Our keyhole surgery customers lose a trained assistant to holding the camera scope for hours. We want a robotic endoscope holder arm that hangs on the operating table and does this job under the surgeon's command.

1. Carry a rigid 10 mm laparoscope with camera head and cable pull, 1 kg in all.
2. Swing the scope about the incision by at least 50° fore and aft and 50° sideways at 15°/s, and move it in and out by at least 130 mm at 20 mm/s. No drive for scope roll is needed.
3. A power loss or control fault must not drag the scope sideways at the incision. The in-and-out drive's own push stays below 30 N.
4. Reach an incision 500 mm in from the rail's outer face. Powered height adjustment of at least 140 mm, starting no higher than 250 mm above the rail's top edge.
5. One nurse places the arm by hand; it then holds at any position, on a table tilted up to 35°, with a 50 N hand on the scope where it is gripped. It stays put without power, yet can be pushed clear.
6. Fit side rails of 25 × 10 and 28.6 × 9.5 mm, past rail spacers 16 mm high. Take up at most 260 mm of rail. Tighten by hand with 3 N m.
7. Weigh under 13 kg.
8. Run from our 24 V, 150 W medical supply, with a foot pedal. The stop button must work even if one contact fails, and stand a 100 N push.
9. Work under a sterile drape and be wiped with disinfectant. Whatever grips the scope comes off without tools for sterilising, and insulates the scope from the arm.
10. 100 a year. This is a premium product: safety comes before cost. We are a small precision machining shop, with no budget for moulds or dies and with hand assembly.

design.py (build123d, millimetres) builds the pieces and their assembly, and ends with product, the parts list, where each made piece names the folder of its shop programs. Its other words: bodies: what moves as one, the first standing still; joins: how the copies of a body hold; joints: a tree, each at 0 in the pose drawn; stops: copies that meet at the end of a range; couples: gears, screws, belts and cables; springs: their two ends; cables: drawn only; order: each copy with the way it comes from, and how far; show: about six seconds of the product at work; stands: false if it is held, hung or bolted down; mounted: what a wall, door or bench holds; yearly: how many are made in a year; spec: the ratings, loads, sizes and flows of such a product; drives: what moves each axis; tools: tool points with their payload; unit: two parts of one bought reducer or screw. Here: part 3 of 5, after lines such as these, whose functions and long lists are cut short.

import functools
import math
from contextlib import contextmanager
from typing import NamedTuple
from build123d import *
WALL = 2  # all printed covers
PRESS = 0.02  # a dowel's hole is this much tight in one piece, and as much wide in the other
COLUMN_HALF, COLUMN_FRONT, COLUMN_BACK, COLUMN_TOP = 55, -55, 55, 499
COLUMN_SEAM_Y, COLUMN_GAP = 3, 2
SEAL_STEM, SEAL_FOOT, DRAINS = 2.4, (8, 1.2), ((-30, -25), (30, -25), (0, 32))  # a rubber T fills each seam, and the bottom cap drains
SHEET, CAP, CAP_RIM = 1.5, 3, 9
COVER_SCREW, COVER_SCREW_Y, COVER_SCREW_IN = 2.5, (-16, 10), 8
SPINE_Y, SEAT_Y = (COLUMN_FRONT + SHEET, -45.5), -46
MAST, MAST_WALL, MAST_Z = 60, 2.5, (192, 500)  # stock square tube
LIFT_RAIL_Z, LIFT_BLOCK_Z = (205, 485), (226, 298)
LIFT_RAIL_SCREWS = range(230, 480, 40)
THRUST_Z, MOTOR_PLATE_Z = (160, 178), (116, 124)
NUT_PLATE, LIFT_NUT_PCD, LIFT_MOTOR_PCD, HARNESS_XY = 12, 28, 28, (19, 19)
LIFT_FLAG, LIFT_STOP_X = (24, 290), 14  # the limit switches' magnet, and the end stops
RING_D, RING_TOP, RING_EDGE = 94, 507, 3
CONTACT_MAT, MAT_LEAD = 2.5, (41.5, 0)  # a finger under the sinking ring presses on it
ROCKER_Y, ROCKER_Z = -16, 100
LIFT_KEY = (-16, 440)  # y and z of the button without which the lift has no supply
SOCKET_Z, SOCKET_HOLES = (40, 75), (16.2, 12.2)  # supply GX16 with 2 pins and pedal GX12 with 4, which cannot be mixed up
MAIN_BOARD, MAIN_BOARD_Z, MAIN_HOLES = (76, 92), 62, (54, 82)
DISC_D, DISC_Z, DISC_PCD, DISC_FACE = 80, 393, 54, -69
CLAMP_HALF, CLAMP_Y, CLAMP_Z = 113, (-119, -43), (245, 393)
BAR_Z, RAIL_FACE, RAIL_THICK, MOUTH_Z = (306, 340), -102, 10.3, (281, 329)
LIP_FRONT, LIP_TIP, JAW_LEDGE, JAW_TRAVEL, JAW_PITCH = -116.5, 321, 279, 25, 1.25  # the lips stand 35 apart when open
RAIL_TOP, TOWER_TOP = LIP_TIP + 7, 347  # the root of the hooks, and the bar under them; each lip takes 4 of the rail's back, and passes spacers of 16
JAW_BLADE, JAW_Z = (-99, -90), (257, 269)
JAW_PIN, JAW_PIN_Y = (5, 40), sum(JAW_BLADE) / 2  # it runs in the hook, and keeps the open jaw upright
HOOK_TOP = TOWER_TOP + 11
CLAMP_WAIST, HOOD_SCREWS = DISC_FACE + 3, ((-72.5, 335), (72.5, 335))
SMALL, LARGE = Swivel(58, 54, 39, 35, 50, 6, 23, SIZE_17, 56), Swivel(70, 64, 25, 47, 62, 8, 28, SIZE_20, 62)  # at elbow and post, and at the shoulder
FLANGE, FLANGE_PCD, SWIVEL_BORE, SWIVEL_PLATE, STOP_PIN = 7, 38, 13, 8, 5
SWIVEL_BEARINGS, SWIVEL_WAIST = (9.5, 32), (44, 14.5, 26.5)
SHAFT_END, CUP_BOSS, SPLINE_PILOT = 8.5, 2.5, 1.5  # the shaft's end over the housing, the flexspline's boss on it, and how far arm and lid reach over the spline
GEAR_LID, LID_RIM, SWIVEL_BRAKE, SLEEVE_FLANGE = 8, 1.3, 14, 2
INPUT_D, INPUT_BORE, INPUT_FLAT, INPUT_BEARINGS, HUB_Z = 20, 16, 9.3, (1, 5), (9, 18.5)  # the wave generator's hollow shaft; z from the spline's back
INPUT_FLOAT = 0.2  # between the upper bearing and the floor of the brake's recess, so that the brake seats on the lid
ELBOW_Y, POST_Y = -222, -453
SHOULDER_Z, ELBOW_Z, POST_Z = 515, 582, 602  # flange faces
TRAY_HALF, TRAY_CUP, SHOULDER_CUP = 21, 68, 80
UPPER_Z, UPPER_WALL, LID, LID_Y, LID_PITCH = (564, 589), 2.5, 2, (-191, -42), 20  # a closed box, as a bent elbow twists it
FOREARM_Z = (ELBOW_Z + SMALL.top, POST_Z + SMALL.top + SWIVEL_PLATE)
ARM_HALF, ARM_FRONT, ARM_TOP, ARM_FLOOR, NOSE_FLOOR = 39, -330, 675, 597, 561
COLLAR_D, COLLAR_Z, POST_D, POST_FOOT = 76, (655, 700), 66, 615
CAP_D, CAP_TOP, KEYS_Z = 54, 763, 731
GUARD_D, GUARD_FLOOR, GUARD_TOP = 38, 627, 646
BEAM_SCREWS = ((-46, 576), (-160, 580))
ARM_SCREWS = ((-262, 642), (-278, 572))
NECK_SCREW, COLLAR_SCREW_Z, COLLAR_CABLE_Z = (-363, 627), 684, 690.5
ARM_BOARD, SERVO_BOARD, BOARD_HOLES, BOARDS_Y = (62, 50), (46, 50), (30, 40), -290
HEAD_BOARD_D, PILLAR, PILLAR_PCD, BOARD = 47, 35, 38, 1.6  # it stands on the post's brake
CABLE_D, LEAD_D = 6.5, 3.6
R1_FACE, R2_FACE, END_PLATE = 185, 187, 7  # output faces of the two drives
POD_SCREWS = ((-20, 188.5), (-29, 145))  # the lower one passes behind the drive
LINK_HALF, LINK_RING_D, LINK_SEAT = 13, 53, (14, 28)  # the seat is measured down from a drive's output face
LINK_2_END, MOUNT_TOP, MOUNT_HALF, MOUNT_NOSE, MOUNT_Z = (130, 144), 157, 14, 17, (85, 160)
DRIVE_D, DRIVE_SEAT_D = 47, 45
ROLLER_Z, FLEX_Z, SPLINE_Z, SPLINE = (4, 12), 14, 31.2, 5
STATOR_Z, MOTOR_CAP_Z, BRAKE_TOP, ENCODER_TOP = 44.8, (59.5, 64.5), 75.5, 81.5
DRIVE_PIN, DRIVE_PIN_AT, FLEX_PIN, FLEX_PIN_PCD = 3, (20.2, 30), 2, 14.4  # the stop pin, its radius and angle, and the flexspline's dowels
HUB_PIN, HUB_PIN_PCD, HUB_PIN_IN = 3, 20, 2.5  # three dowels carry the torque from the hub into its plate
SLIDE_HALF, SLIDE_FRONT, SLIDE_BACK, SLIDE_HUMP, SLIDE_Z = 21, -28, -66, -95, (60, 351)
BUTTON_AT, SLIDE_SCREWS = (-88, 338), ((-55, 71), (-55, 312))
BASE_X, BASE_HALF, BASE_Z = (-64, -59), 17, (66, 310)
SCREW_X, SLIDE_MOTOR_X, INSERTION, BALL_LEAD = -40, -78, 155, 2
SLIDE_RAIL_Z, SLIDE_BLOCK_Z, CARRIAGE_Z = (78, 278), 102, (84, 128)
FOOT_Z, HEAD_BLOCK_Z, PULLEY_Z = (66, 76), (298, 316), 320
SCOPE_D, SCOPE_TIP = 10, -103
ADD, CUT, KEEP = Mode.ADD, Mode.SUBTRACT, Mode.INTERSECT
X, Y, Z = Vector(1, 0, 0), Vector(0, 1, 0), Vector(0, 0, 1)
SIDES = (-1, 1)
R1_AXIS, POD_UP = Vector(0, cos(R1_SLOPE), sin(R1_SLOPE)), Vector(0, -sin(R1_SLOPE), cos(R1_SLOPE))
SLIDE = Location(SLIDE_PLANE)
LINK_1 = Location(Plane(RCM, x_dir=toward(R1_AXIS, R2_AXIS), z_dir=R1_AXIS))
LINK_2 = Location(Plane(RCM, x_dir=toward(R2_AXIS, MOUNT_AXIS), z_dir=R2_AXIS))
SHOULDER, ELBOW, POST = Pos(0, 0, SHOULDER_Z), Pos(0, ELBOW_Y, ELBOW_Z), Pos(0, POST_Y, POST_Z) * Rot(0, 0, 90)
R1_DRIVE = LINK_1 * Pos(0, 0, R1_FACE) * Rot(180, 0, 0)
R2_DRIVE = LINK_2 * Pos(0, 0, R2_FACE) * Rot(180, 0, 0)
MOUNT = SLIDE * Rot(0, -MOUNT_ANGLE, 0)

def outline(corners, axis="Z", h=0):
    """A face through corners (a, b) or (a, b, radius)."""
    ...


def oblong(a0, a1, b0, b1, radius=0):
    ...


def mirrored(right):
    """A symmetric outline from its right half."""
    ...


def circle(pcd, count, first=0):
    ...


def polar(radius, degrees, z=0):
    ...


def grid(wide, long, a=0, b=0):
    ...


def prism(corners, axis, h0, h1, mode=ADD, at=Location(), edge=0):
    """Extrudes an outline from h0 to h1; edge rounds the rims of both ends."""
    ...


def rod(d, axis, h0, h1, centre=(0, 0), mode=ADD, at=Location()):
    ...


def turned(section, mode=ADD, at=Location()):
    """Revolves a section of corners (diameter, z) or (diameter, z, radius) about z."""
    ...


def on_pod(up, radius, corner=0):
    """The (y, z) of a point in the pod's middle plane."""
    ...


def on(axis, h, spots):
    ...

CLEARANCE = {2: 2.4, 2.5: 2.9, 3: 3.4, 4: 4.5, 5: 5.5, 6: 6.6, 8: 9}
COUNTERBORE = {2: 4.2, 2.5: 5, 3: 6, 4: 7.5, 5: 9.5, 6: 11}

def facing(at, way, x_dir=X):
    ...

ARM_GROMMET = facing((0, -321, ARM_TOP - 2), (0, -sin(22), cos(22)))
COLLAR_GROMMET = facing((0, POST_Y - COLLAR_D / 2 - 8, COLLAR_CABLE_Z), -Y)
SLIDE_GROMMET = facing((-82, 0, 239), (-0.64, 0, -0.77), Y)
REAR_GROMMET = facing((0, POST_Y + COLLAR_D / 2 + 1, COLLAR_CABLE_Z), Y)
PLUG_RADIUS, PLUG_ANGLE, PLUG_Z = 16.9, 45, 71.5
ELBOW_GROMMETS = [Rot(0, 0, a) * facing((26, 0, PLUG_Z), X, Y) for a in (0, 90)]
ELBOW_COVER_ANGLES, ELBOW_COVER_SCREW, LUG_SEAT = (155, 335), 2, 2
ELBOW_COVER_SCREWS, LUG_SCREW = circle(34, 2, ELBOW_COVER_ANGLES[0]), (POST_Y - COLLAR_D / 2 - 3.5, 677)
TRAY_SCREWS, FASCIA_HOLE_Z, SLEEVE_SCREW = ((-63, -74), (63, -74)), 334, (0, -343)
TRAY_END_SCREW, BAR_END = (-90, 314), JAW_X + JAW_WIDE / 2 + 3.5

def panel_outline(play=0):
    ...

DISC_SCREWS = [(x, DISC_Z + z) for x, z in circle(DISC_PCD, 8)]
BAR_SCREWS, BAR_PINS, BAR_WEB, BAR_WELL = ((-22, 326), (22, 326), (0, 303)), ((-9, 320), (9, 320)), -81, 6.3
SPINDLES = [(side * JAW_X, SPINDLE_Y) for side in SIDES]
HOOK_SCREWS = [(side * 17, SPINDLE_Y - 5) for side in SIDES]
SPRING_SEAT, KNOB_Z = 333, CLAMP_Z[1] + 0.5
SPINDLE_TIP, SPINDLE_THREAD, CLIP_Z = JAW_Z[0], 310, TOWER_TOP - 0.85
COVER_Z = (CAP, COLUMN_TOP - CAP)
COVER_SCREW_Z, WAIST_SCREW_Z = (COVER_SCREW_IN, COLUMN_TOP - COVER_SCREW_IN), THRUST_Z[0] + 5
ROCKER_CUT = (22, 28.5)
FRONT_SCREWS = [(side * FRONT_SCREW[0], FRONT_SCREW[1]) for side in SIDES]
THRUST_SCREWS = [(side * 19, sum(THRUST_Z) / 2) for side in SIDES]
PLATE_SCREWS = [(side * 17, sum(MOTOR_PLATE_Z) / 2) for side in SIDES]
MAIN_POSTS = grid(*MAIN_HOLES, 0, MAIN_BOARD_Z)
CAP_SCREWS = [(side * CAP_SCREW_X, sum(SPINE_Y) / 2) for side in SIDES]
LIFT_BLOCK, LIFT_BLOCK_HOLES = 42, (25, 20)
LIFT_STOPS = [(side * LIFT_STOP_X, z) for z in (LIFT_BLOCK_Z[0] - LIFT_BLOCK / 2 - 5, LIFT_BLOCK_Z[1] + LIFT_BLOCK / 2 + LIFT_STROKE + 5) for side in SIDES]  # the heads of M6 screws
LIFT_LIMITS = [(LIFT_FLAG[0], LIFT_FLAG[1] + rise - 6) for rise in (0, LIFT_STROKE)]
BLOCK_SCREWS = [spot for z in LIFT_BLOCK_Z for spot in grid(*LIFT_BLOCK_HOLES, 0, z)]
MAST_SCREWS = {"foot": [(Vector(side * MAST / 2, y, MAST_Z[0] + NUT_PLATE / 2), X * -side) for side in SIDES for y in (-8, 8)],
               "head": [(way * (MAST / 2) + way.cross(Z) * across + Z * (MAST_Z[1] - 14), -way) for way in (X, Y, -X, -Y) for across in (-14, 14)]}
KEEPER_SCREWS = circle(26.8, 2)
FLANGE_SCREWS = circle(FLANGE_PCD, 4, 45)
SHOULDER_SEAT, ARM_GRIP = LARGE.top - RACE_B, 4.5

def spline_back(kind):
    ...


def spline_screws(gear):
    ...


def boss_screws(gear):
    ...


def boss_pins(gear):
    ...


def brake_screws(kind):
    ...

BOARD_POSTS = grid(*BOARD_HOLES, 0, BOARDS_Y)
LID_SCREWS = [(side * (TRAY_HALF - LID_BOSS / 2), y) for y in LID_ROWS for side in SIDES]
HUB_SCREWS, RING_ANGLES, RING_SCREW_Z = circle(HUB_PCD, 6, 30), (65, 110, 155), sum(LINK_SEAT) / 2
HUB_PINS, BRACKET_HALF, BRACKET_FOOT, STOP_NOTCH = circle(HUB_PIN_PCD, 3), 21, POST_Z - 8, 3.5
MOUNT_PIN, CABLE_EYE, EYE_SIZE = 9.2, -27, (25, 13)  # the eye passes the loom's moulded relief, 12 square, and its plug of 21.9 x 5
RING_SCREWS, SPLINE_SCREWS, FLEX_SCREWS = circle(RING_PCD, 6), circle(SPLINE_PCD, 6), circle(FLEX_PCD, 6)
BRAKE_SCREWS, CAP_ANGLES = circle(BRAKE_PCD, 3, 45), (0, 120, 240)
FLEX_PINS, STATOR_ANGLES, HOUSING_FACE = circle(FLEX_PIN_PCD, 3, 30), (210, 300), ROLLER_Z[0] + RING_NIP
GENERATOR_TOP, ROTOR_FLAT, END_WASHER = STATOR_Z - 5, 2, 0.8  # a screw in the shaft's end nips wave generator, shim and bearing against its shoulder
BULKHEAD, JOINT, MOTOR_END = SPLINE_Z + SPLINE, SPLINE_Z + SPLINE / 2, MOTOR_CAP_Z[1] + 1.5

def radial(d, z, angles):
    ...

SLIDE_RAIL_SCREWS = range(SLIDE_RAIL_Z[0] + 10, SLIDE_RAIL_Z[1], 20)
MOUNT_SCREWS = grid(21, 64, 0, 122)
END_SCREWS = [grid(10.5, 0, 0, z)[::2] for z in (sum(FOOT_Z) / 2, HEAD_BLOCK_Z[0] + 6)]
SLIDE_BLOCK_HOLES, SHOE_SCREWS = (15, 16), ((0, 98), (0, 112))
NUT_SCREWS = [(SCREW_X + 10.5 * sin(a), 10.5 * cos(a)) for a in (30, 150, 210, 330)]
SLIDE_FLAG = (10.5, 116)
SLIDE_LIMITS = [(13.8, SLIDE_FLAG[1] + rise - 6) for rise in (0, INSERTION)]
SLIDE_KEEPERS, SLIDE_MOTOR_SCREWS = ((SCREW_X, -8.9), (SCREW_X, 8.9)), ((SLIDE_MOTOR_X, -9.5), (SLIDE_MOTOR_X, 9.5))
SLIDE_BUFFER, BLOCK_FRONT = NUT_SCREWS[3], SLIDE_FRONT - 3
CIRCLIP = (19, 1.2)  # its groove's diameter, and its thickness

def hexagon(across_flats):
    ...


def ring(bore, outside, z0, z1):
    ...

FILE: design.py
def make_outer_ring(bore, outside, width, gap=0.15):
    return ring(bore + 0.32 * (outside - bore) + 2 * gap, outside, 0, width)


def make_magnet(height):
    return ring(0, 4, 0, height)


def make_standoff(length):
    with BuildPart() as standoff:
        prism(hexagon(5.5), "Z", 0, length)
        rod(3, "Z", -6, 0)
        rod(3, "Z", length - 6, length, mode=CUT)
    return standoff.part


def make_buffer():
    with BuildPart() as buffer:
        turned([(0, -5), (3, -5), (3, 0), (8, 0), (8, 8), (0, 8)])
    return buffer.part


def make_thumb_screw(d, length, knob, height, captive=0):
    """A captive screw has only so much thread, on a thin neck."""
    shank = [(d, captive - length), (0.72 * d, captive - length), (0.72 * d, 0)] if captive else [(d, 0)]
    with BuildPart() as screw:
        turned([(0, -length), (d, -length), *shank, (0.6 * knob, 0), (0.6 * knob, 0.3 * height), (knob, 0.3 * height, 0.5), (knob, height, 1.5), (0, height)])
        for spot in circle(1.14 * knob, 8):
            rod(0.3 * knob, "Z", 0, height, spot, CUT)
    return screw.part


# ======================================================================== Bought units: guides, screws, motors, gears and brakes
STANDOFF = 10
LIFT_GUIDE, SLIDE_GUIDE = (15, 10, 16, 32), (9, 6.5, 10, 20)  # the rail's width and height, the block's height and width
LIFT_RAIL_SEAT, SLIDE_RAIL_SEAT = 5.5, 3.4  # what is left under the screws' heads
COUPLING_Z, COUPLING_SCREWS, LEAD_SCREW_Z, LIFT_NUT_Z = (126, 151), (131, 146), (140, 385), MAST_Z[0] - 5
BRAKE_SEAT, BRAKE_DISC, INNER_RING_D = GEAR_LID + SWIVEL_BRAKE - 3.2, (10.5, 13.5), 22.2  # from the spline's back; what bears on a bearing 6704 touches its inner ring only
BALL_THREAD, PULLEY_D, BELT_Z = (FOOT_Z[1], HEAD_BLOCK_Z[1] - 10), 12.2, PULLEY_Z + 8.5
ENCODER_SEAT, SOCKET_ANGLE, CLIP_EYE = ENCODER_TOP - 1.5, 120, 7


def rail_section(guide, play=0):
    w, h = guide[0] / 2 + play, guide[1]
    return mirrored([(w, -play), (w, 0.45 * h), (w - 0.12 * h, 0.58 * h), (w - 0.12 * h, 0.68 * h), (w, 0.8 * h), (w, h + play)])


def guide_rail(guide, span, screws, seat):
    """Along z, with its seat on y = 0."""
    with BuildPart() as rail:
        prism(rail_section(guide), "Z", *span)
        for z in screws:
            rod(3.5, "Y", 0, guide[1], (0, z), CUT)
            rod(6, "Y", seat, guide[1], (0, z), CUT)
    return rail.part


def guide_block(guide, length, holes, thread):
    top, w = guide[2], guide[3] / 2
    with BuildPart() as block:
        prism(oblong(-w, w, top / 4, top), "Z", -0.34 * length, 0.34 * length)
        prism(oblong(0.4 - w, w - 0.4, top / 4, top - 0.5), "Z", -length / 2, length / 2)
        prism(rail_section(guide, 0.05), "Z", -length, length, CUT)
        for spot in grid(*holes):
            rod(3, "Y", top - thread, top, spot, CUT)
    return block.part


def make_lift_rail():
    return guide_rail(LIFT_GUIDE, LIFT_RAIL_Z, LIFT_RAIL_SCREWS, LIFT_RAIL_SEAT)


def make_lift_block():
    return guide_block(LIFT_GUIDE, LIFT_BLOCK, LIFT_BLOCK_HOLES, 4)


def make_slide_rail():
    return guide_rail(SLIDE_GUIDE, SLIDE_RAIL_Z, SLIDE_RAIL_SCREWS, SLIDE_RAIL_SEAT)


def make_slide_block():
    return guide_block(SLIDE_GUIDE, 40, SLIDE_BLOCK_HOLES, 3)


def make_lead_screw():
    (low, top), shoulder = LEAD_SCREW_Z, THRUST_Z[1]
    with BuildPart() as screw:
        turned([(0, low), (8, low), (8, shoulder), (12, shoulder), (12, top - 1.5), (9, top), (0, top)])
        prism(oblong(3, 5, -5, 5), "Z", low, low + 10, CUT)
    return screw.part


def make_lead_nut():
    with BuildPart() as nut:
        turned([(12.1, LIFT_NUT_Z), (36, LIFT_NUT_Z), (36, MAST_Z[0]), (20, MAST_Z[0]), (20, MAST_Z[0] + 20), (12.1, MAST_Z[0] + 20)])
        for spot in circle(LIFT_NUT_PCD, 4, 45):
            rod(4.5, "Z", LIFT_NUT_Z, MAST_Z[0], spot, CUT)
    return nut.part


def make_coupling():
    with BuildPart() as coupling:
        turned(oblong(8, 20, *COUPLING_Z))
        for z in COUPLING_SCREWS:
            rod(3, "X", 0, 10, (0, z), CUT)
    return coupling.part


def make_lift_motor():
    with BuildPart() as motor:
        turned([(8.2, 2.5), (22, 2.5), (22, 0), (36, 0), (36, -33), (35.8, -33), (35.8, -90, 1), (11.5, -90), (11.5, -92), (0, -92), (0, -7), (8.2, -7)])
        for spot in circle(LIFT_MOTOR_PCD, 4, 45):
            rod(3, "Z", -7, 0, spot, CUT)
        for side in SIDES:
            prism(oblong(side * 11.6, side * 12.1, -1.6, 1.6), "Z", -96, -90)
    return motor.part


def make_lift_motor_shaft():
    with BuildPart() as shaft:
        rod(8, "Z", -6.9, 20)
        prism(oblong(3, 5, -5, 5), "Z", 5, 20, CUT)
    return shaft.part


def flatted_bore(d, x0, x1, y0, z0, z1):
    with BuildPart() as bore:
        rod(d, "Z", z0, z1)
        prism(oblong(x0, x1, y0, d), "Z", z0, z1, KEEP)
    add(bore.part, mode=CUT)


# The swivels' gears and brakes; z = 0 is the spline's back. The flexspline sits on the swivel's shaft, the spline in the arm, and the brake holds the wave generator.
def swivel_spline(gear):
    with BuildPart() as spline:
        turned(oblong(gear.cup + 0.25, gear.d, -gear.spline, 0))
        for spot in spline_screws(gear):
            rod(CLEARANCE[gear.m], "Z", -gear.spline, 0, spot, CUT)
    return spline.part


def swivel_flexspline(gear):
    face, boss, wall, inside = -gear.high, gear.boss + 4.2, gear.cup - 0.4, gear.cup - 1.1
    with BuildPart() as cup:
        turned([(SWIVEL_BORE, face), (gear.boss, face), (gear.boss, face - 1), (boss, face - 1), (boss, face + 0.2), (wall, face + 0.2, 1.3), (wall, -gear.spline - 0.3), (gear.cup, -gear.spline),
                (gear.cup, -0.5), (inside, -0.5), (inside, face + 0.55, 1), (boss, face + 0.55), (boss, face + CUP_BOSS), (SWIVEL_BORE, face + CUP_BOSS)])
        for d, spots in ((CLEARANCE[gear.boss_m], boss_screws(gear)), (gear.boss_m + PRESS, boss_pins(gear))):
            for spot in spots:
                rod(d, "Z", face, face + CUP_BOSS, spot, CUT)
    return cup.part


def swivel_generator(gear):
    low, cam, tip, (groove, clip) = -gear.spline, gear.cup - 1.3, HUB_Z[1] + 3, CIRCLIP
    with BuildPart() as generator:
        turned([(INPUT_BORE, low), (cam, low), (cam, -0.6), (cam - 3, -0.6), (cam - 3, low / 2), (cam - 8, low / 2), (cam - 8, -0.6), (INNER_RING_D, -0.6), (INNER_RING_D, INPUT_BEARINGS[0]),
                (INPUT_D, INPUT_BEARINGS[0]), (INPUT_D, HUB_Z[1]), (groove, HUB_Z[1]), (groove, HUB_Z[1] + clip + 0.1), (INPUT_D, HUB_Z[1] + clip + 0.1), (INPUT_D, tip - 0.4), (INPUT_D - 0.8, tip), (INPUT_BORE, tip)])
        prism(oblong(-INPUT_D, INPUT_D, -INPUT_D, -INPUT_FLAT), "Z", HUB_Z[0] - 0.5, tip, CUT)
    return generator.part


def friction_brake(kind):
    room, (low, high), back = kind.brake - 13.6, BRAKE_DISC, GEAR_LID + SWIVEL_BRAKE
    with BuildPart() as brake:
        turned([(27.05, GEAR_LID), (kind.brake, GEAR_LID), (kind.brake, back, 1), (30, back), (30, high + 0.1), (room, high + 0.1), (room, low - 0.1), (25, low - 0.1), (25, HUB_Z[0] + INPUT_FLOAT), (27.05, HUB_Z[0] + INPUT_FLOAT)])
        for spot in brake_screws(kind):
            rod(CLEARANCE[3], "Z", GEAR_LID, back, spot, CUT)
            rod(COUNTERBORE[3], "Z", BRAKE_SEAT, back, spot, CUT)
        for spot in circle(PILLAR_PCD, 2):
            rod(3, "Z", back - 6, back, spot, CUT)
    return brake.part


def friction_brake_hub(kind):
    """It stands between the bearing and a circlip. Its disc floats on it, so that the brake's air gap doesn't depend on where it stands; drawn as one"""
    (foot, top), (low, high), disc = HUB_Z, BRAKE_DISC, kind.brake - 14
    with BuildPart() as hub:
        turned([(0, foot), (INNER_RING_D, foot), (INNER_RING_D, low), (disc, low), (disc, high), (25, high), (25, top), (0, top)])
        flatted_bore(INPUT_D + 0.02, -INPUT_D, INPUT_D, -INPUT_FLAT - 0.01, foot, top)
    return hub.part


def make_shoulder_brake():
    return friction_brake(LARGE)


def make_shoulder_brake_hub():
    return friction_brake_hub(LARGE)


def make_swivel_brake():
    return friction_brake(SMALL)


def make_swivel_brake_hub():
    return friction_brake_hub(SMALL)


def make_circular_spline():
    with BuildPart() as spline:
        turned(oblong(28, 40, SPLINE_Z, BULKHEAD))
        for spot in SPLINE_SCREWS:
            rod(2.9, "Z", SPLINE_Z, BULKHEAD, spot, CUT)
    return spline.part


FLEX_BOSS = FLEX_Z + 2.35


def make_flexspline():
    with BuildPart() as cup:
        turned([(6, FLEX_Z), (17.5, FLEX_Z), (17.5, FLEX_Z + 0.2), (27.4, FLEX_Z + 0.2, 1.3), (27.4, SPLINE_Z - 0.3), (27.75, SPLINE_Z), (27.75, BULKHEAD), (26.75, BULKHEAD),
                (26.75, FLEX_Z + 0.5, 1), (17.5, FLEX_Z + 0.5), (17.5, FLEX_BOSS), (6, FLEX_BOSS)])
        for spot in FLEX_SCREWS:
            rod(3.4, "Z", FLEX_Z, FLEX_BOSS, spot, CUT)
        for spot in FLEX_PINS:
            rod(FLEX_PIN + PRESS, "Z", FLEX_Z, FLEX_BOSS, spot, CUT)
    return cup.part


def make_wave_generator():
    with BuildPart() as generator:
        turned([(0, SPLINE_Z), (26.55, SPLINE_Z), (26.55, BULKHEAD - 0.3), (24.5, BULKHEAD - 0.3), (24.5, JOINT), (21.3, JOINT), (21.3, BULKHEAD - 0.3), (10, BULKHEAD - 0.3), (10, GENERATOR_TOP - 0.5),
                (9, GENERATOR_TOP), (0, GENERATOR_TOP)])
        flatted_bore(5.02, -5, 5, -ROTOR_FLAT - 0.01, SPLINE_Z, GENERATOR_TOP)
    return generator.part


def make_stator():
    with BuildPart() as stack:
        turned(oblong(25.5, 40, STATOR_Z, STATOR_Z + 8))
        for k in range(12):  # the slot mouths
            prism(oblong(12, 14, -0.6, 0.6), "Z", STATOR_Z, STATOR_Z + 8, CUT, Rot(0, 0, 30 * k))
    return stack.part


def make_windings():
    with BuildPart() as windings:
        for z0, z1 in ((STATOR_Z, STATOR_Z - 3.6), (STATOR_Z + 8, STATOR_Z + 11.6)):
            turned([(28.1, z0), (37, z0), (37, z1, 1.2), (28.1, z1, 1.2)])
    return windings.part


def make_rotor():
    return ring(17, 24.7, STATOR_Z - 2, STATOR_Z + 10)


def drive_module(z0, z1, seat):
    """The housing of the brake or the encoder at the back of a head motor, with its keyed socket."""
    with BuildPart() as module:
        turned([(9.2, z0), (27, z0), (27, z1), (9.2, z1), (9.2, z1 - 1.9), (16.4, z1 - 1.9), (16.4, z0 + 1.4), (9.2, z0 + 1.4)])
        prism(oblong(13, 17, -3, 3), "Z", z0 + 0.5, z0 + 4, at=Rot(0, 0, SOCKET_ANGLE))
        for spot in BRAKE_SCREWS:
            rod(2.2, "Z", z0, z1, spot, CUT)
            if seat:
                rod(4.2, "Z", seat, z1, spot, CUT)
    return module.part


def module_disc(z0, z1):
    with BuildPart() as disc:
        rod(16, "Z", z0 + 1.5, z1 - 2)
        flatted_bore(5.02, -5, 5, -ROTOR_FLAT - 0.01, z0, z1)
    return disc.part


def make_motor_brake():
    return drive_module(MOTOR_CAP_Z[1], BRAKE_TOP, 0)


def make_motor_brake_disc():
    return module_disc(MOTOR_CAP_Z[1], BRAKE_TOP)


def make_encoder():
    return drive_module(BRAKE_TOP, ENCODER_TOP, ENCODER_SEAT)


def make_encoder_disc():
    return module_disc(BRAKE_TOP, ENCODER_TOP)


def make_motor_plug():
    """The motor's three phases come up through its hollow stud."""
    with BuildPart() as plug:
        turned([(3, -4.5), (5, -4.5), (5, 0), (6.4, 0), (6.4, 10, 1), (0, 10), (0, 2), (3, 2)])
    return plug.part


def make_cable_clip():
    """z = 0 is its foot, on the screw's axis."""
    high = PLUG_Z - MOTOR_CAP_Z[1]
    with BuildPart() as clip:
        prism(oblong(-2.7, 2.7, -2.7, CLIP_EYE + 2, 1), "Z", 0, 2)
        prism(oblong(-2.7, 2.7, 2, high + 2.7, 0.5), "Y", CLIP_EYE - 2, CLIP_EYE + 2)
        rod(LEAD_D, "Y", 0, 2 * CLIP_EYE, (0, high), CUT)
        rod(ELBOW_COVER_SCREW + 0.2, "Z", 0, 2, mode=CUT)
    return clip.part


def make_ball_screw():
    (low, top), nut = BALL_THREAD, PULLEY_Z - 0.3
    with BuildPart() as screw:
        turned([(0, low - 5.5), (6, low - 5.5), (6, low), (8, low), (8, top), (6, top), (6, nut), (5, nut), (5, PULLEY_Z + 15), (0, PULLEY_Z + 15)])
        prism(oblong(-3, 3, -3, -2), "Z", PULLEY_Z, PULLEY_Z + 15, CUT)
    return screw.part


def make_ball_nut():
    seat = CARRIAGE_Z[1]
    with BuildPart() as nut:
        turned([(8.1, seat - 12), (14, seat - 12), (14, seat), (27, seat), (27, seat + 4), (8.1, seat + 4)])
        prism(oblong(-9, 9, -20, 20), "Z", seat - 12, seat + 4, KEEP)
        for x, y in NUT_SCREWS:
            rod(3.4, "Z", seat, seat + 4, (x - SCREW_X, y), CUT)
    return nut.part


def make_slide_motor():
    with BuildPart() as motor:
        turned([(5.2, 2), (12, 2), (12, 0), (26, 0), (26, -48, 1), (0, -48), (0, -6), (5.2, -6)])
        for _, y in SLIDE_MOTOR_SCREWS:
            rod(3, "Z", -5, 0, (0, y), CUT)
    return motor.part


def make_slide_motor_shaft():
    with BuildPart() as shaft:
        rod(5, "Z", -5.9, 22)
        prism(oblong(-3, 3, -3, -2), "Z", 8, 22, CUT)
    return shaft.part


def make_pulley():
    with BuildPart() as pulley:
        turned([(5, 0), (16, 0), (16, 8), (PULLEY_D, 8), (PULLEY_D, 15), (16, 15), (16, 16), (5, 16)])
        rod(3, "Y", -8, 0, (0, 4), CUT)
    return pulley.part


def make_belt():
    with BuildPart() as belt:
        with BuildSketch(Plane.XY.offset(BELT_Z)):
            with Locations(((SCREW_X + SLIDE_MOTOR_X) / 2, 0)):
                SlotCenterToCenter(SCREW_X - SLIDE_MOTOR_X, PULLEY_D + 1.6)
                SlotCenterToCenter(SCREW_X - SLIDE_MOTOR_X, PULLEY_D, mode=CUT)
        extrude(amount=6)
    return belt.part


# ======================================================================== Bought units: controls, sockets and cable entries; z = 0 is the panel's outer face
KEY_PITCH, KEY_Y, LAMP_Y, LAMP_PITCH = 19, -247, -235, 10
ARM_KEYS = [(k * KEY_PITCH, KEY_Y) for k in (-1, 0, 1)] + [(-KEY_PITCH, -210)]
ARM_LAMPS = [(0, LAMP_Y + k * LAMP_PITCH) for k in range(4)] + [(side * KEY_PITCH, LAMP_Y) for side in SIDES] + [(-KEY_PITCH, -222), (15, -189)]
POST_KEYS = (-14, 0, 14)

STOP_BODY, SOCKET_PINS = 19, 0.45


def make_limit_sensor():
    with BuildPart() as sensor:
        prism(oblong(-3, 3, -3, 11, 1), "Z", 0, 8)
        rod(2.7, "Z", 0, 8, mode=CUT)
        rod(5, "Z", 6, 8, mode=CUT)
    return sensor.part


def make_stop_switch():
    with BuildPart() as switch:
        turned([(0, -STOP_BODY), (15, -STOP_BODY), (15, -9), (16, -9), (16, 0), (22, 0), (22, 3, 1), (0, 3)])
    return switch.part


def make_stop_button():
    with BuildPart() as button:
        turned([(0, 3), (15, 3), (15, 7), (25, 7, 1), (25, 16.5, 2.5), (12, 18, 10), (0, 18)])
    return button.part


def make_rocker_frame():
    w, h = ROCKER_CUT[0] / 2 - 0.1, ROCKER_CUT[1] / 2 - 0.1
    with BuildPart() as frame:
        loft([outline(oblong(-18, 18, -28, 28, 5)), outline(oblong(-16, 16, -26, 26, 4), "Z", 4)])
        prism(mirrored([(w, 0), (w, -SHEET), (w + 0.6, -SHEET), (w, -8), (w, -18)]), "Y", -4, 4)  # snap wings
        prism(oblong(-w, w, -h, h), "Z", -18, 0)
        prism(oblong(-9, 9, -13, 13, 0.5), "Z", 1, 4, CUT)
    return frame.part


def make_rocker():
    with BuildPart() as rocker:
        prism([(-12.6, 1), (12.6, 1), (12.6, 8, 1), (0, 5, 20), (-12.6, 5, 1)], "X", -8.6, 8.6)
    return rocker.part


def make_socket(d, pins):
    with BuildPart() as socket:
        turned([(0, -9), (d, -9), (d, -SHEET - 2.5), (d + 3, -SHEET - 2.5), (d + 3, -SHEET), (d, -SHEET), (d, 10), (d - 2.8, 10), (d - 2.8, 0), (0, 0)])
        for spot in circle(SOCKET_PINS * d, pins):
            rod(d / 10, "Z", -13.5, 7, spot)
    return socket.part


def make_contact_mat():
    with BuildPart() as mat:
        rod(RING_D - 1, "Z", 0, CONTACT_MAT)
        prism(oblong(-MAST / 2 - 1, MAST / 2 + 1, -MAST / 2 - 1, MAST / 2 + 1, 5.5), "Z", 0, CONTACT_MAT, CUT)
    return mat.part


def make_seam_seal():
    """Its stem is squeezed between the two sheets, and its foot lies behind both; the caps' rims close the seam beyond its ends. x = 0 is the sheets' inner face."""
    (wide, thick), end = SEAL_FOOT, CAP + CAP_RIM
    with BuildPart() as seal:
        prism(oblong(-thick, 0, -wide / 2, wide / 2), "Z", end, COLUMN_TOP - end)
        prism(oblong(0, SHEET - 0.2, -SEAL_STEM / 2, SEAL_STEM / 2), "Z", end, COLUMN_TOP - end)
    return seal.part


def make_release_switch():
    with BuildPart() as switch:
        turned([(0, -12.5), (12, -12.5), (12, 0), (20, 0), (20, 2, 0.5), (16, 4), (0, 4)])
    return switch.part


def make_release_button():
    with BuildPart() as button:
        turned([(0, 4), (12, 4), (12, 9.5, 1.5), (0, 10)])
    return button.part


def make_arm_keypad():
    with BuildPart() as keypad:
        prism(panel_outline(), "Z", 0, 0.9)
        for spots, d in ((ARM_KEYS, 14), (ARM_LAMPS, 4)):
            for spot in spots:
                turned([(0, 0.9), (d, 0.9), (d - 2, 1.6), (0, 1.6)], at=Pos(*spot, 0))
    return keypad.part


def make_post_keypad():
    with BuildPart() as keypad:
        prism(oblong(-8.5, 8.5, -24.5, 24.5, 5.5), "Z", 0, 1)
        for y in POST_KEYS:
            rod(11.2, "Z", 0.3, 1, (0, y), CUT)
    return keypad.part


def make_post_key():
    with BuildPart() as key:
        turned([(0, 0.3), (11, 0.3), (11, 1.6, 0.6), (0, 1.6)])
    return key.part


def make_strain_relief():
    with BuildPart() as relief:
        for size, z0, z1 in ((12, -1.5, 1.5), (9.5, -4, -1.5), (12, -5.5, -4)):
            prism(oblong(-size / 2, size / 2, -size / 2, size / 2, 3), "Z", z0, z1)
        turned([(0, 1.5), (9.5, 1.5), (8, 4), (0, 4)])
        rod(CABLE_D, "Z", -6, 7, mode=CUT)
    return relief.part


def make_cable_bush():
    with BuildPart() as bush:
        turned([(14, -2, 0.8), (24, -2), (24, 0), (20.6, 0), (20.6, SWIVEL_PLATE - 0.8), (19, SWIVEL_PLATE), (14, SWIVEL_PLATE, 0.8)])
    return bush.part


def make_grommet():
    with BuildPart() as grommet:
        turned([(CABLE_D, -3.5), (9.4, -3.5), (10.4, -2.5), (9, -2.5), (9, 0), (12, 0), (12, 1.5, 0.6), (CABLE_D, 3)])
    return grommet.part


# ======================================================================== What it holds
EYEPIECE_Z, CAMERA_Z = 244, (249, 346)
CAMERA_BODY, CAMERA_BOW, CAMERA_ROLL = (34, 32), 2, 12  # between its corners, and how far each side bows out


def make_endoscope():
    with BuildPart() as scope:
        turned([(0, SCOPE_TIP), (SCOPE_D, SCOPE_TIP), (SCOPE_D, 190), (17, 190), (17, 233), (37, EYEPIECE_Z), (37, CAMERA_Z[0]), (32, CAMERA_Z[0]), (32, CAMERA_Z[0] + 6), (0, CAMERA_Z[0] + 6)])
        prism(oblong(-11, 11, -11, 11, 1), "Z", 178, 202)
        rod(12, "Y", 0, 33, (0, 190))  # light post
    return scope.part


def make_camera_head():
    (low, top), (x, y) = CAMERA_Z, (size / 2 for size in CAMERA_BODY)
    neck, corners = low + 44, [(-x, -y), (-x, y), (x, y), (x, -y)]
    with BuildPart() as camera:
        turned([(32, low), (41, low, 1), (41, low + 15, 1.5), (35, low + 15), (35, neck), (0, neck), (0, low + 6), (32, low + 6)])  # takes a 32 mm eyepiece
        with BuildSketch(Plane.XY.offset(neck).rotated((0, 0, CAMERA_ROLL))) as body:
            with BuildLine():
                for a, b in zip(corners, corners[1:] + corners[:1]):
                    SagittaArc(a, b, CAMERA_BOW)
            make_face()
        extrude(body.sketch, amount=top - neck, dir=Z)
    return camera.part


# ======================================================================== Places and order of assembly
PLACES, BODIES, JOINS, ORDER, SCREW_KINDS = {}, {"frame": []}, [], [], {}
OPEN_STEPS = [ORDER]
STANDARD = {"Cap": "ISO4762", "Button": "ISO7380", "Sunk": "ISO10642", "Set": "ISO4026"}
HERE = Location()
SHOULDER_TOP, ELBOW_TOP, POST_TOP = (z + spline_back(kind) + GEAR_LID + SWIVEL_BRAKE for z, kind in ((SHOULDER_Z, LARGE), (ELBOW_Z, SMALL), (POST_Z, SMALL)))
HEAD_FACE = POST_TOP + SLEEVE_FLANGE + PILLAR
CLIP = Pos(*ELBOW_COVER_SCREWS[1], MOTOR_CAP_Z[1]) * Rot(0, 0, ELBOW_COVER_ANGLES[1] + 12)  # R1 has no cover, and its lead is clipped at that screw
KNOBS = list(zip(("left", "right"), SPINDLES, (40, 17)))  # and how far each is turned


def listed(v):
    return [round(c, 6) + 0.0 for c in Vector(v)]


def copies(name, shape):
    return [place * shape for place in PLACES[name]]


def join(a, b, kind):
    JOINS.append([a, b, kind])


class Bench:
    """Sets copies on a body, in one frame, and notes the way that each comes from."""

    def __init__(self, body, frame=HERE):
        self.body, self.frame = body, frame

    def spot(self, x, y, z):
        return listed((self.frame * Pos(x, y, z)).position)

    def way(self, v):
        return listed(Vector(self.spot(*v)) - self.frame.position)

    def set(self, name, place=HERE, body=None):
        PLACES.setdefault(name, []).append(self.frame * place)
        copy = f"{name}-{len(PLACES[name])}"
        BODIES.setdefault(body or self.body, []).append(copy)
        return copy

    def put(self, parts, way=None, travel=40):
        OPEN_STEPS[-1].append({"put": parts, **({"from": self.way(way), "travel": travel} if way else {})})
        return parts

    def fit(self, name, way=None, travel=40, place=HERE, body=None):
        return self.put([self.set(name, place, body)], way, travel)[0]

    def stand(self, name, spots, way, travel=20):
        """Several copies that stand on a face, with their z along way."""
        return self.put([self.set(name, Location(Plane(p, z_dir=way))) for p in spots], way, travel)

    def screws(self, kind, d, length, spots, way, well=0):
        """Screws whose heads are at spots and point along way; well is how deep they lie."""
        name = f"{kind} screw {'' if kind == 'Tapping' else 'M'}{d}x{length}"
        SCREW_KINDS[name] = f"{STANDARD[kind]} M{d}x{length}" if kind in STANDARD else f"TAPPING {d}x{length}"
        return self.stand(name, spots, way, length + well + 2)

    def bearing(self, size, place, inner_body, way=Z, travel=40):
        return self.put([self.set(f"Bearing {size} outer", place), self.set(f"Bearing {size} inner", place, inner_body)], way, travel)

    @contextmanager
    def group(self, name, way, travel):
        """What is built aside, and then goes in as one."""
        OPEN_STEPS.append([])
        yield
        ORDER.append({"group": name, "steps": OPEN_STEPS.pop()})
        self.put(["@" + name], way, travel)


def up(z):
    return Pos(0, 0, z)


def swivel(name, frame, shaft_body, housing_body, housing_piece, way, travel):
    """Shaft, housing and bearings go in as one."""
    shaft, housing, kind = Bench(shaft_body, frame), Bench(housing_body, frame), LARGE if frame is SHOULDER else SMALL
    with shaft.group(name + " swivel", way, travel):
        axle = shaft.fit("Shoulder shaft" if kind is LARGE else "Swivel shaft")
        join(shaft.fit("Stop pin", -Z, 22, Pos(kind.stop, 0, -4)), axle, "press")
        housing.fit(housing_piece, Z, 70)
        if kind is LARGE:
            housing.put([housing.set("Shoulder bearing outer", up(SHOULDER_SEAT)), shaft.set("Shoulder bearing inner", up(SHOULDER_SEAT))], Z, 45)
            shaft.fit("Lock nut M30", Z, 35, up(kind.top))
        else:
            join(housing.bearing(6805, up(SWIVEL_BEARINGS[0]), shaft_body, Z, 70)[1], axle, "press")
            housing.put([housing.set("Swivel spacer"), shaft.set("Inner spacer")], Z, 60)
            join(housing.bearing(6805, up(SWIVEL_BEARINGS[1]), shaft_body)[1], axle, "press")
            shaft.fit("Lock nut M25", Z, 35, up(kind.top))
    shaft.screws("Button", 5, 14, on("Z", -8, FLANGE_SCREWS), -Z, 30)


def geared_brake(name, kind, frame, shaft_body, arm_body):
    """The arm is screwed to the housing, and gear and brake are stacked on it from above."""
    gear, size, back = kind.gear, "Shoulder" if kind is LARGE else "Swivel", Pos(frame.position + Z * spline_back(kind))
    shaft, case, rotor = Bench(shaft_body, frame * up(spline_back(kind))), Bench(arm_body, back), Bench(name + " rotor", back)
    axle, boss = f"{size} shaft-{len(PLACES[size + ' shaft'])}", CUP_BOSS - gear.high
    Bench(arm_body, frame).screws("Cap", 4, 12, on("Z", kind.top + ARM_GRIP, circle(kind.pcd, kind.screws)), Z, 15)
    for pin in shaft.stand(size + " dowel", on("Z", boss - 8, boss_pins(gear)), Z):
        join(pin, axle, "glue")
    shaft.fit(size + " flexspline", Z)
    shaft.screws("Cap", gear.boss_m, 8, on("Z", boss, boss_screws(gear)), Z, 12)
    case.fit(size + " spline", Z)
    with case.group(name + " gear lid", Z, 40):
        case.fit(size + " gear lid")
        rings = [case.bearing(6704, up(z), rotor.body, Z, 15)[1] for z in INPUT_BEARINGS]
        generator = rotor.fit(size + " wave generator", -Z, 30)
    for inner in rings:
        join(inner, generator, "press")
    case.screws("Cap", gear.m, 16, on("Z", GEAR_LID - gear.m - 0.2, spline_screws(gear)), Z, 5)
    case.put([case.set(size + " brake"), rotor.set(size + " brake hub")], Z)
    case.screws("Cap", 3, 16, on("Z", BRAKE_SEAT, brake_screws(kind)), Z, 4)
    rotor.fit("Circlip", Z, 10, up(HUB_Z[1]))
    case.fit("Cable sleeve", Z, 40, up(GEAR_LID + SWIVEL_BRAKE))
    feet = on("Z", GEAR_LID + SWIVEL_BRAKE + SLEEVE_FLANGE, circle(PILLAR_PCD, 2))
    if frame is POST:
        case.stand("Pillar", feet, Z)
    else:
        case.screws("Button", 3, 6, feet, Z)


def head_drive(name, frame, hub_body, link_body, link, link_frame):
    """The hub and the flexspline stand still on the link before; housing and motor turn with the link."""
    case, hub, rotor = (Bench(body, frame) for body in (link_body, hub_body, name + " rotor"))
    gearbox = case.fit("Gear housing")
    join(case.stand("Drive stop pin", [polar(*DRIVE_PIN_AT, 13)], -Z)[0], gearbox, "glue")
    case.put([case.set("Crossed roller outer", up(ROLLER_Z[0])), hub.set("Crossed roller inner", up(ROLLER_Z[0]))], -Z, 20)
    with hub.group(name + " hub", -Z, 25):
        output = hub.fit("Output hub")
        for pin in hub.stand("Dowel 2x6", on("Z", ROLLER_Z[1] - 2, FLEX_PINS), Z) + hub.stand("Dowel 3x8", on("Z", HUB_PIN_IN, HUB_PINS), -Z):
            join(pin, output, "glue")
    with case.group(name + " seal", -Z, 15):
        holder = case.fit("Bearing ring")
        join(case.fit("Lip seal", -Z, 10), holder, "press")
    case.screws("Sunk", 2, 8, on("Z", 1.5, RING_SCREWS), -Z)
    hub.fit("Flex washer", Z, 30)
    hub.fit("Flexspline", Z, 30)
    hub.screws("Cap", 3, 8, on("Z", FLEX_BOSS, FLEX_SCREWS), Z, 22)
    case.fit("Circular spline", Z, 15)
    with case.group(name + " motor", Z, 20):  # the wave generator is fixed in the open, and then turned into the flexspline
        housing = case.fit("Motor housing")
        join(case.bearing("MR115", up(STATOR_Z - 4), rotor.body)[0], housing, "glue")
        with rotor.group(name + " rotor", Z, 45):
            shaft = rotor.fit("Rotor shaft")
            outer, inner = case.bearing("MR115", up(MOTOR_CAP_Z[0]), rotor.body, Z, 25)  # pressed on while the bare shaft stands on an anvil
            join(inner, shaft, "press")
            join(rotor.fit("Rotor", -Z, 30), shaft, "glue")
        rotor.fit("Shim 5x7", -Z, 15, up(GENERATOR_TOP))
        rotor.fit("Wave generator", -Z, 15)
        rotor.stand("End washer", [Z * SPLINE_Z], -Z)
        rotor.screws("Cap", 2.5, 6, [Z * (SPLINE_Z - END_WASHER)], -Z)
    case.screws("Cap", 2.5, 12, on("Z", BULKHEAD + 1.5, SPLINE_SCREWS), Z, 30)
    case.put([case.set("Stator"), case.set("Windings")], Z, 45)
    for at, way in radial(DRIVE_D - 1, STATOR_Z + 4, STATOR_ANGLES):
        case.screws("Set", 3, 3, [at], -way)
    join(outer, case.fit("Motor cap", Z, 30), "glue")  # its seat slips over the rear bearing
    for at, way in radial(DRIVE_D, sum(MOTOR_CAP_Z) / 2, CAP_ANGLES):
        case.screws("Sunk", 2.5, 8, [at], -way)
    case.stand("Motor plug", [polar(PLUG_RADIUS, PLUG_ANGLE, MOTOR_CAP_Z[1])], Z)
    for unit in ("Motor brake", "Encoder"):
        case.put([case.set(unit), rotor.set(unit + " disc")], Z, 25)
    case.screws("Cap", 2, 20, on("Z", ENCODER_SEAT, BRAKE_SCREWS), Z, 2)
    case.fit(link, -Z, 40, frame.inverse() * link_frame)
    for at, way in radial(LINK_RING_D, RING_SCREW_Z, [-a for a in RING_ANGLES]):
        case.screws("Sunk", 3, 8, [at], -way)


def hub_screws(body, frame):
    Bench(body, frame).screws("Cap", 3, 8, on("Z", 3.2 - END_PLATE, HUB_SCREWS), -Z, 4)


def board_on_posts(bench, name, spots, face, way, boards=1):
    """Boards stacked on standoffs; face is the middle of the posts' feet."""
    for level in range(boards):
        foot = way * (level * (STANDOFF + BOARD))
        bench.stand("Standoff", [p + foot for p in spots], way)
        bench.fit(name, way, 15, facing(face + foot + way * STANDOFF, way))
    bench.screws("Button", 3, 6, [p + way * (boards * (STANDOFF + BOARD)) for p in spots], way)


def limit_sensors(bench, spots, way):
    bench.put([bench.set("Limit sensor", facing(p, way, Z.cross(way))) for p in spots], way, 15)
    bench.screws("Button", 2.5, 10, [p + way * 6 for p in spots], way, 2)


def panel_switch(bench, names, place, nut, panel, travel=22):
    way = Plane(place).z_dir
    bench.put([bench.set(name, place) for name in names], way, travel)
    bench.fit(nut, -way, 14, place * up(-panel) * Rot(180, 0, 0))


def lift_stops(bench, spots):
    bench.stand("Washer M6", on("Y", SPINE_Y[1], spots), Y)
    bench.screws("Cap", 6, 8, on("Y", SPINE_Y[1] + 1.6, spots), Y)


def build_lift():
    frame, mast, screw = Bench("frame"), Bench("mast"), Bench("lift screw")
    front, back = SPINE_Y
    frame.fit("Spine")
    frame.fit("Lift rail", Y, 20, Pos(0, SEAT_Y, 0))
    frame.screws("Cap", 3, 12, on("Y", SEAT_Y + LIFT_RAIL_SEAT, [(0, z) for z in LIFT_RAIL_SCREWS]), Y, 5)
    lift_stops(frame, LIFT_STOPS[:2])
    for z in LIFT_BLOCK_Z:
        mast.fit("Lift block", Z, COLUMN_TOP + 25 - z, Pos(0, SEAT_Y, z))
    lift_stops(frame, LIFT_STOPS[2:])
    limit_sensors(frame, on("Y", back, LIFT_LIMITS), Y)
    board_on_posts(frame, "Main board", on("Y", back, MAIN_POSTS), Vector(0, back, MAIN_BOARD_Z), Y)
    with frame.group("lift", Y, 120):
        tube = mast.fit("Mast")
        join(mast.stand("Magnet 4x4", on("Y", -MAST / 2, [LIFT_FLAG]), -Y)[0], tube, "glue")
        with frame.group("top cap", Z, 30):
            cap = frame.fit("Top cap", place=up(COLUMN_TOP) * Rot(0, 180, 0))
            join(frame.fit("Wiper", -Z, 15, up(COVER_Z[1] - 2)), cap, "glue")
            join(frame.fit("Contact mat", Z, 15, up(COLUMN_TOP)), cap, "glue")
        with mast.group("mast head", Z, 30):
            plug = mast.fit("Mast head")
            join(mast.fit("Cable bush", -Z, 45, up(SHOULDER_Z - SWIVEL_PLATE)), plug, "press")
            swivel("shoulder", SHOULDER, "mast", "upper arm", "Shoulder housing", Z, 15)
        foot = mast.fit("Nut plate", -Z, 20)
        join(mast.fit("Harness bush", -Z, 15, Pos(*HARNESS_XY, MAST_Z[0])), foot, "press")
        for at, way in MAST_SCREWS["head"] + MAST_SCREWS["foot"]:
            mast.screws("Sunk", 3, 8, [at], -way)
        mast.put([mast.set("Lead nut"), screw.set("Lead screw")], -Z, 200)
        mast.screws("Cap", 4, 16, on("Z", LIFT_NUT_Z, circle(LIFT_NUT_PCD, 4, 45)), -Z)
        with frame.group("thrust bearing", -Z, 45):
            frame.fit("Thrust block")
            for z in (THRUST_Z[1] - 14, THRUST_Z[1] - 7):
                frame.bearing(608, up(z), screw.body, Z, 20)
            frame.screws("Button", 3, 6, on("Z", THRUST_Z[1], KEEPER_SCREWS), Z)
        screw.fit("Shim 8x12", -Z, 30, up(THRUST_Z[1] - 15))
        for z in (19, 23):  # locked against each other
            screw.fit("Thin nut M8", -Z, 30, up(THRUST_Z[1] - z))
        with frame.group("lift motor", -Z, 20):
            frame.fit("Motor plate")
            frame.put([frame.set("Lift motor", up(MOTOR_PLATE_Z[0])), screw.set("Lift motor shaft", up(MOTOR_PLATE_Z[0]))], -Z, 25)
            frame.screws("Sunk", 3, 14, on("Z", MOTOR_PLATE_Z[1], circle(LIFT_MOTOR_PCD, 4, 45)), Z)
            screw.fit("Coupling", Z, 15)
        screw.screws("Set", 3, 6, on("X", 9, [(0, z) for z in COUPLING_SCREWS]), X, 2)
    frame.screws("Sunk", 5, 16, on("Y", front, THRUST_SCREWS), -Y)
    frame.screws("Sunk", 4, 16, on("Y", front, PLATE_SCREWS), -Y)
    mast.screws("Cap", 3, 6, on("Y", MAST_WALL - MAST / 2, BLOCK_SCREWS), Y, MAST)
    frame.screws("Sunk", 3, 10, on("Z", COLUMN_TOP, CAP_SCREWS), Z)
    frame.fit("Bottom cap", -Z, 20)
    frame.screws("Sunk", 3, 10, on("Z", 0, CAP_SCREWS), -Z)


def build_column():
    frame = Bench("frame")
    sheet = frame.fit("Column front", -Y, 70)
    frame.screws("Sunk", COVER_SCREW, 6, on("Y", COLUMN_FRONT, [(0, z) for z in COVER_SCREW_Z]), -Y)
    frame.screws("Button", 3, 8, on("Y", COLUMN_FRONT, FRONT_SCREWS), -Y)
    place = facing((-COLUMN_HALF, ROCKER_Y, ROCKER_Z), -X, -Y)
    join(frame.put([frame.set("Rocker frame", place), frame.set("Rocker", place)], -X, 25)[0], sheet, "snap")
    panel_switch(frame, ("Lift switch", "Lift button"), facing((-COLUMN_HALF, *LIFT_KEY), -X, -Y), "Release nut", SHEET)
    for side in SIDES:
        join(frame.fit("Seam seal", Y, 70, Pos(side * (COLUMN_HALF - SHEET), COLUMN_SEAM_Y, 0) * Rot(0, 0, 90 - 90 * side)), sheet, "glue")
    with frame.group("back cover", Y, 70):
        frame.fit("Column back")
        for name, z in zip(("Socket", "Pedal socket"), SOCKET_Z):
            frame.fit(name, -Y, 20, facing((0, COLUMN_BACK, z), Y))
            frame.fit(name + " nut", Y, 20, facing((0, COLUMN_BACK, z), Y))
    for side in SIDES:
        frame.screws("Sunk", COVER_SCREW, 6, on("X", side * COLUMN_HALF, [(y, z) for y in COVER_SCREW_Y for z in COVER_SCREW_Z] + [(COVER_SCREW_Y[0], WAIST_SCREW_Z)]), X * side)


def build_clamp():
    frame = Bench("frame")
    disc = frame.fit("Clamp disc", -Y, 20)
    frame.screws("Cap", 4, 18, on("Y", DISC_FACE + 4, DISC_SCREWS), -Y, 4)
    for pin in frame.stand("Dowel 5x16", on("Y", DISC_FACE + 10, BAR_PINS), -Y):
        join(pin, disc, "press")
    with frame.group("clamp", -Y, 20):
        frame.fit("Clamp bar")
        for hand, (x, y), turn in KNOBS:
            knob = Bench(hand + " knob", Pos(x, y, 0) * Rot(0, 0, turn))
            frame.fit("Jaw spring", -Z, 70, Pos(x, y, JAW_Z[1]))
            with frame.group(hand + " jaw", -Z, 95):
                jaw = frame.fit("Jaw", place=Pos(x, 0, 0), body=hand + " jaw")
                join(frame.fit("Dowel 5x40", Z, 12, Pos(x, JAW_PIN_Y, TOWER_TOP - JAW_TRAVEL - 7), hand + " jaw"), jaw, "press")
            with frame.group(hand + " spindle", Z, 100):
                frame.fit("Hook", place=Pos(x, 0, 0))
                knob.fit("Thrust washer", Z, 10, up(HOOK_TOP))
                knob.fit("Spindle", Z, 110)
                knob.fit("E-clip", -X, 35, up(CLIP_Z))
            knob.stand("Stop washer", [Z * SPINDLE_TIP], -Z)  # the open jaw ends on it
            knob.screws("Button", 4, 8, [Z * (SPINDLE_TIP - 1)], -Z)
            frame.screws("Cap", 6, 20, on("Z", HOOK_TOP, [(x + dx, dy) for dx, dy in HOOK_SCREWS]), Z)
    frame.screws("Cap", 6, 25, on("Y", BAR_WEB, BAR_SCREWS[:2]), -Y, 22)
    frame.screws("Cap", 6, 40, on("Y", RAIL_FACE + BAR_WELL, BAR_SCREWS[2:]), -Y, 7)
    frame.fit("Clamp hood", Z, 80)
    frame.screws("Button", 3, 8, on("Y", CLAMP_WAIST, HOOD_SCREWS), Y)
    frame.fit("Clamp tray", -Z, 90)
    frame.screws("Cap", 3, 8, on("Z", BAR_Z[0] - 3, TRAY_SCREWS), -Z, 58)
    for side in SIDES:
        frame.screws("Sunk", 2.5, 8, on("X", side * CLAMP_HALF, [TRAY_END_SCREW]), X * side)
    for hand, (x, y), turn in KNOBS:
        knob = Bench(hand + " knob", Pos(x, y, KNOB_Z) * Rot(0, 0, turn))
        knob.fit("Knob", Z, 20)
        knob.screws("Button", 4, 12, [Z * 17], Z, 6)


def build_arm():
    upper, fore, head = Bench("upper arm"), Bench("forearm"), Bench("head")
    upper.fit("Upper arm", Z)
    geared_brake("shoulder", LARGE, SHOULDER, "mast", "upper arm")
    swivel("elbow", ELBOW, "upper arm", "forearm", "Swivel housing", Z, 20)
    upper.fit("Arm lid", Z, 10, up(UPPER_Z[1]))
    upper.screws("Sunk", 3, 8, on("Z", UPPER_Z[1] + LID, LID_SCREWS), Z)
    fore.fit("Forearm", Z)
    geared_brake("elbow", SMALL, ELBOW, "upper arm", "forearm")
    for name, z, way, boards in (("Servo board", FOREARM_Z[0] - 1, -Z, 3), ("Arm board", FOREARM_Z[1], Z, 1)):
        board_on_posts(fore, name, on("Z", z, BOARD_POSTS), Vector(0, BOARDS_Y, z), way, boards)
    with head.group("head", -Z, 80):
        head.fit("Head bracket")
        with head.group("R1", -R1_AXIS, 10):
            head_drive("R1", R1_DRIVE, "head", "link 1", "Link 1", LINK_1)
            clip = Bench("link 1", R1_DRIVE * CLIP)
            clip.fit("Cable clip", Z, 25)
            clip.screws("Cap", ELBOW_COVER_SCREW, 6, [Z * 2], Z, 15)
        hub_screws("head", R1_DRIVE)
        swivel("post", POST, "head", "forearm", "Post housing", Z, 70)
    geared_brake("post", SMALL, POST, "head", "forearm")
    pillars = [(x, POST_Y + y) for x, y in circle(PILLAR_PCD, 2)]  # the head board is plugged in the open, and the cap comes over it
    fore.fit("Head board", Z, 15, facing((0, POST_Y, HEAD_FACE + BOARD), -Z))
    fore.screws("Button", 3, 6, on("Z", HEAD_FACE + BOARD, pillars), Z)


def build_covers():
    upper, fore, head = Bench("upper arm"), Bench("forearm"), Bench("head")
    upper.fit("Shoulder shell left", -X, 60)
    with upper.group("stop", X, 50):
        upper.fit("Stop guard")
        panel_switch(upper, ("Stop switch", "Stop button"), up(GUARD_FLOOR), "Stop nut", 3)
    upper.fit("Shoulder shell right", X, 60)
    fore.fit("Neck sleeve", -Z, 40)
    fore.screws("Cap", 3, 8, on("Z", FOREARM_Z[0] - 4, [SLEEVE_SCREW]), -Z, 45)
    with fore.group("arm shell", -X, 60):
        left = fore.fit("Arm shell left")
        fore.fit("Strain relief", X, 15, ARM_GROMMET)
    right = fore.fit("Arm shell right", X, 60)
    fore.screws("Tapping", 2.9, 9.5, on("X", -3, ARM_SCREWS[1:]), -X, 38)
    keypad = fore.fit("Arm keypad", Z, 10, up(ARM_TOP - 0.5))
    for shell in (left, right):
        join(keypad, shell, "glue")
    with fore.group("post cap", Z, 60):
        cap = fore.fit("Post cap")
        place = facing((0, POST_Y - CAP_D / 2 - 1, KEYS_Z), -Y)
        join(fore.put([fore.set("Post keypad", place), *[fore.set("Post key", place * Pos(0, y, 0)) for y in POST_KEYS]], -Y, 10)[0], cap, "glue")
    with fore.group("post shell", -X, 60):
        fore.fit("Post shell left")
        fore.put([fore.set("Strain relief", place) for place in (COLLAR_GROMMET, REAR_GROMMET)], X, 15)
    fore.fit("Post shell right", X, 60)
    fore.screws("Tapping", 2.2, 6.5, on("X", -LUG_SEAT, [LUG_SCREW]), -X, 6)
    for side, hand in zip(SIDES, ("left", "right")):
        upper.screws("Button", 3, 8, on("X", side * (TRAY_HALF + 1.5), BEAM_SCREWS), X * side, 6)
        fore.screws("Button", 3, 8, on("X", side * (TRAY_HALF + 2), ARM_SCREWS[:1]) + on("X", side * 10, [NECK_SCREW]), X * side, 18)
        fore.screws("Tapping", 2.2, 6.5, on("X", side * (COLLAR_D / 2 - 0.8), [(POST_Y, COLLAR_SCREW_Z)]), X * side)
        OPEN_STEPS[-1].append({"put": [head.set("Pod shell " + hand)], "path": [listed(X * side * 45), listed(POD_UP * -130)]})  # from behind, past link 1
        head.screws("Button", 3, 8, on("X", side * (BRACKET_HALF + 2), [on_pod(*POD_SCREWS[0])[:2]]), X * side, 6)
    head.screws("Tapping", 2.9, 9.5, on("X", -3, [on_pod(*POD_SCREWS[1])[:2]]), -X, 28)


def build_elbow():
    elbow = Bench("link 2", R2_DRIVE)
    with elbow.group("R2", Z, 10):
        head_drive("R2", R2_DRIVE, "link 1", "link 2", "Link 2", LINK_2)
        elbow.fit("Elbow sleeve", Z, 60)
        elbow.put([elbow.set("Grommet", place) for place in ELBOW_GROMMETS], Z, 20)
        elbow.fit("Elbow cover", Z, 25)
        elbow.screws("Cap", ELBOW_COVER_SCREW, 8, on("Z", MOTOR_CAP_Z[1] + 4, ELBOW_COVER_SCREWS), Z, 18)
    hub_screws("link 1", R2_DRIVE)


def build_slide():
    base, car = Bench("link 2", SLIDE), Bench("carriage", SLIDE)
    screw, motor = Bench("ball screw", SLIDE * Pos(SCREW_X, 0, 0)), Bench("slide motor", SLIDE * Pos(SLIDE_MOTOR_X, 0, 0))
    (back, seat), mount, top = BASE_X, Bench("link 2", MOUNT), HEAD_BLOCK_Z[1]
    guide = Pos(seat, 0, 0) * Rot(0, 0, -90)
    with mount.group("slide", X, 35):
        base.fit("Slide base")
        angle = base.fit("Slide mount", -X, 10)
        base.screws("Sunk", 4, 12, on("X", seat + 0.5, MOUNT_SCREWS), X)
        base.fit("Slide rail", X, 10, guide)
        base.screws("Cap", 3, 8, on("X", seat + SLIDE_RAIL_SEAT, [(0, z) for z in SLIDE_RAIL_SCREWS]), X, 4)
        car.fit("Slide block", -Z, 60, guide * up(SLIDE_BLOCK_Z))
        limit_sensors(base, on("X", seat + 0.5, SLIDE_LIMITS), X)
        with base.group("ball screw", [1, 0, 0], 50):
            body = car.fit("Carriage")
            join(car.stand("Magnet 4x2", on("X", seat + 12, [SLIDE_FLAG]), -X)[0], body, "glue")
            car.put([car.set("Ball nut", Pos(SCREW_X, 0, 0)), screw.set("Ball screw")], Z, 65)
            car.screws("Cap", 3, 10, on("Z", CARRIAGE_Z[1] + 4, NUT_SCREWS), Z)
            with base.group("foot block", -Z, 15):
                base.fit("Foot block")
                inner = base.bearing(686, Pos(SCREW_X, 0, FOOT_Z[1] - 5), screw.body, Z, 10)[1]
                base.stand("Buffer", on("Z", FOOT_Z[1], [SLIDE_BUFFER]), Z)
            join(inner, "Ball screw-1", "press")
        car.screws("Cap", 3, 16, on("X", BLOCK_FRONT - 4.5, grid(*SLIDE_BLOCK_HOLES, 0, SLIDE_BLOCK_Z)), X, 5)  # 2.5 deep in the hardened block, whose holes are 3 deep
        with base.group("head block", Z, 80):
            base.fit("Head block")
            for z in (top - 10, top - 5):
                base.bearing(686, Pos(SCREW_X, 0, z), screw.body, Z, 15)
            base.screws("Button", 3, 6, on("Z", top, SLIDE_KEEPERS), Z)
            base.stand("Buffer", on("Z", HEAD_BLOCK_Z[0], [SLIDE_BUFFER]), -Z)
        base.screws("Sunk", 3, 10, on("X", back, END_SCREWS[0] + END_SCREWS[1]), -X)
        screw.fit("Shim 6x8", Z, 25, up(top))
        screw.fit("Thin nut M6", Z, 25, up(top + 0.5))
        base.put([base.set("Slide motor", Pos(SLIDE_MOTOR_X, 0, BASE_Z[1])), motor.set("Slide motor shaft", up(BASE_Z[1]))], -Z, 25)
        base.screws("Cap", 3, 10, on("Z", top, SLIDE_MOTOR_SCREWS), Z)
        for shaft in (screw, motor):
            shaft.fit("Pulley", Z, 20, up(PULLEY_Z))
            shaft.screws("Set", 3, 5, [Vector(0, -7, PULLEY_Z + 4)], -Y, 2)
        OPEN_STEPS[-1].append({"put": [base.set("Belt")], "in_place": "wound"})  # it is slipped over the pulleys while the motor is loose
    mount.fit("Mount disc", Y, 40, up(LINK_2_END[1]))
    mount.fit("Wide washer M6", Y, 30, up(LINK_2_END[0] - 2))
    mount.screws("Sunk", 6, 40, [Z * MOUNT_TOP], Z)
    mount.stand("Lock nut M6", [Z * (LINK_2_END[0] - 2)], -Z, 9)
    join(mount.fit("Dowel 4x24", Z, 30, Pos(MOUNT_PIN, 0, MOUNT_TOP - 24)), angle, "press")
    with base.group("slide shell", -Y, 40):
        base.fit("Slide shell left")
        panel_switch(base, ("Release switch", "Release button"), facing((BUTTON_AT[0], -SLIDE_HALF - 1.5, BUTTON_AT[1]), -Y), "Release nut", WALL)
        base.fit("Strain relief", Y, 15, SLIDE_GROMMET)
    base.fit("Slide shell right", Y)
    for side in SIDES:
        base.screws("Button", 3, 8, on("Y", side * (BASE_HALF + 2), SLIDE_SCREWS), Y * side, 3)
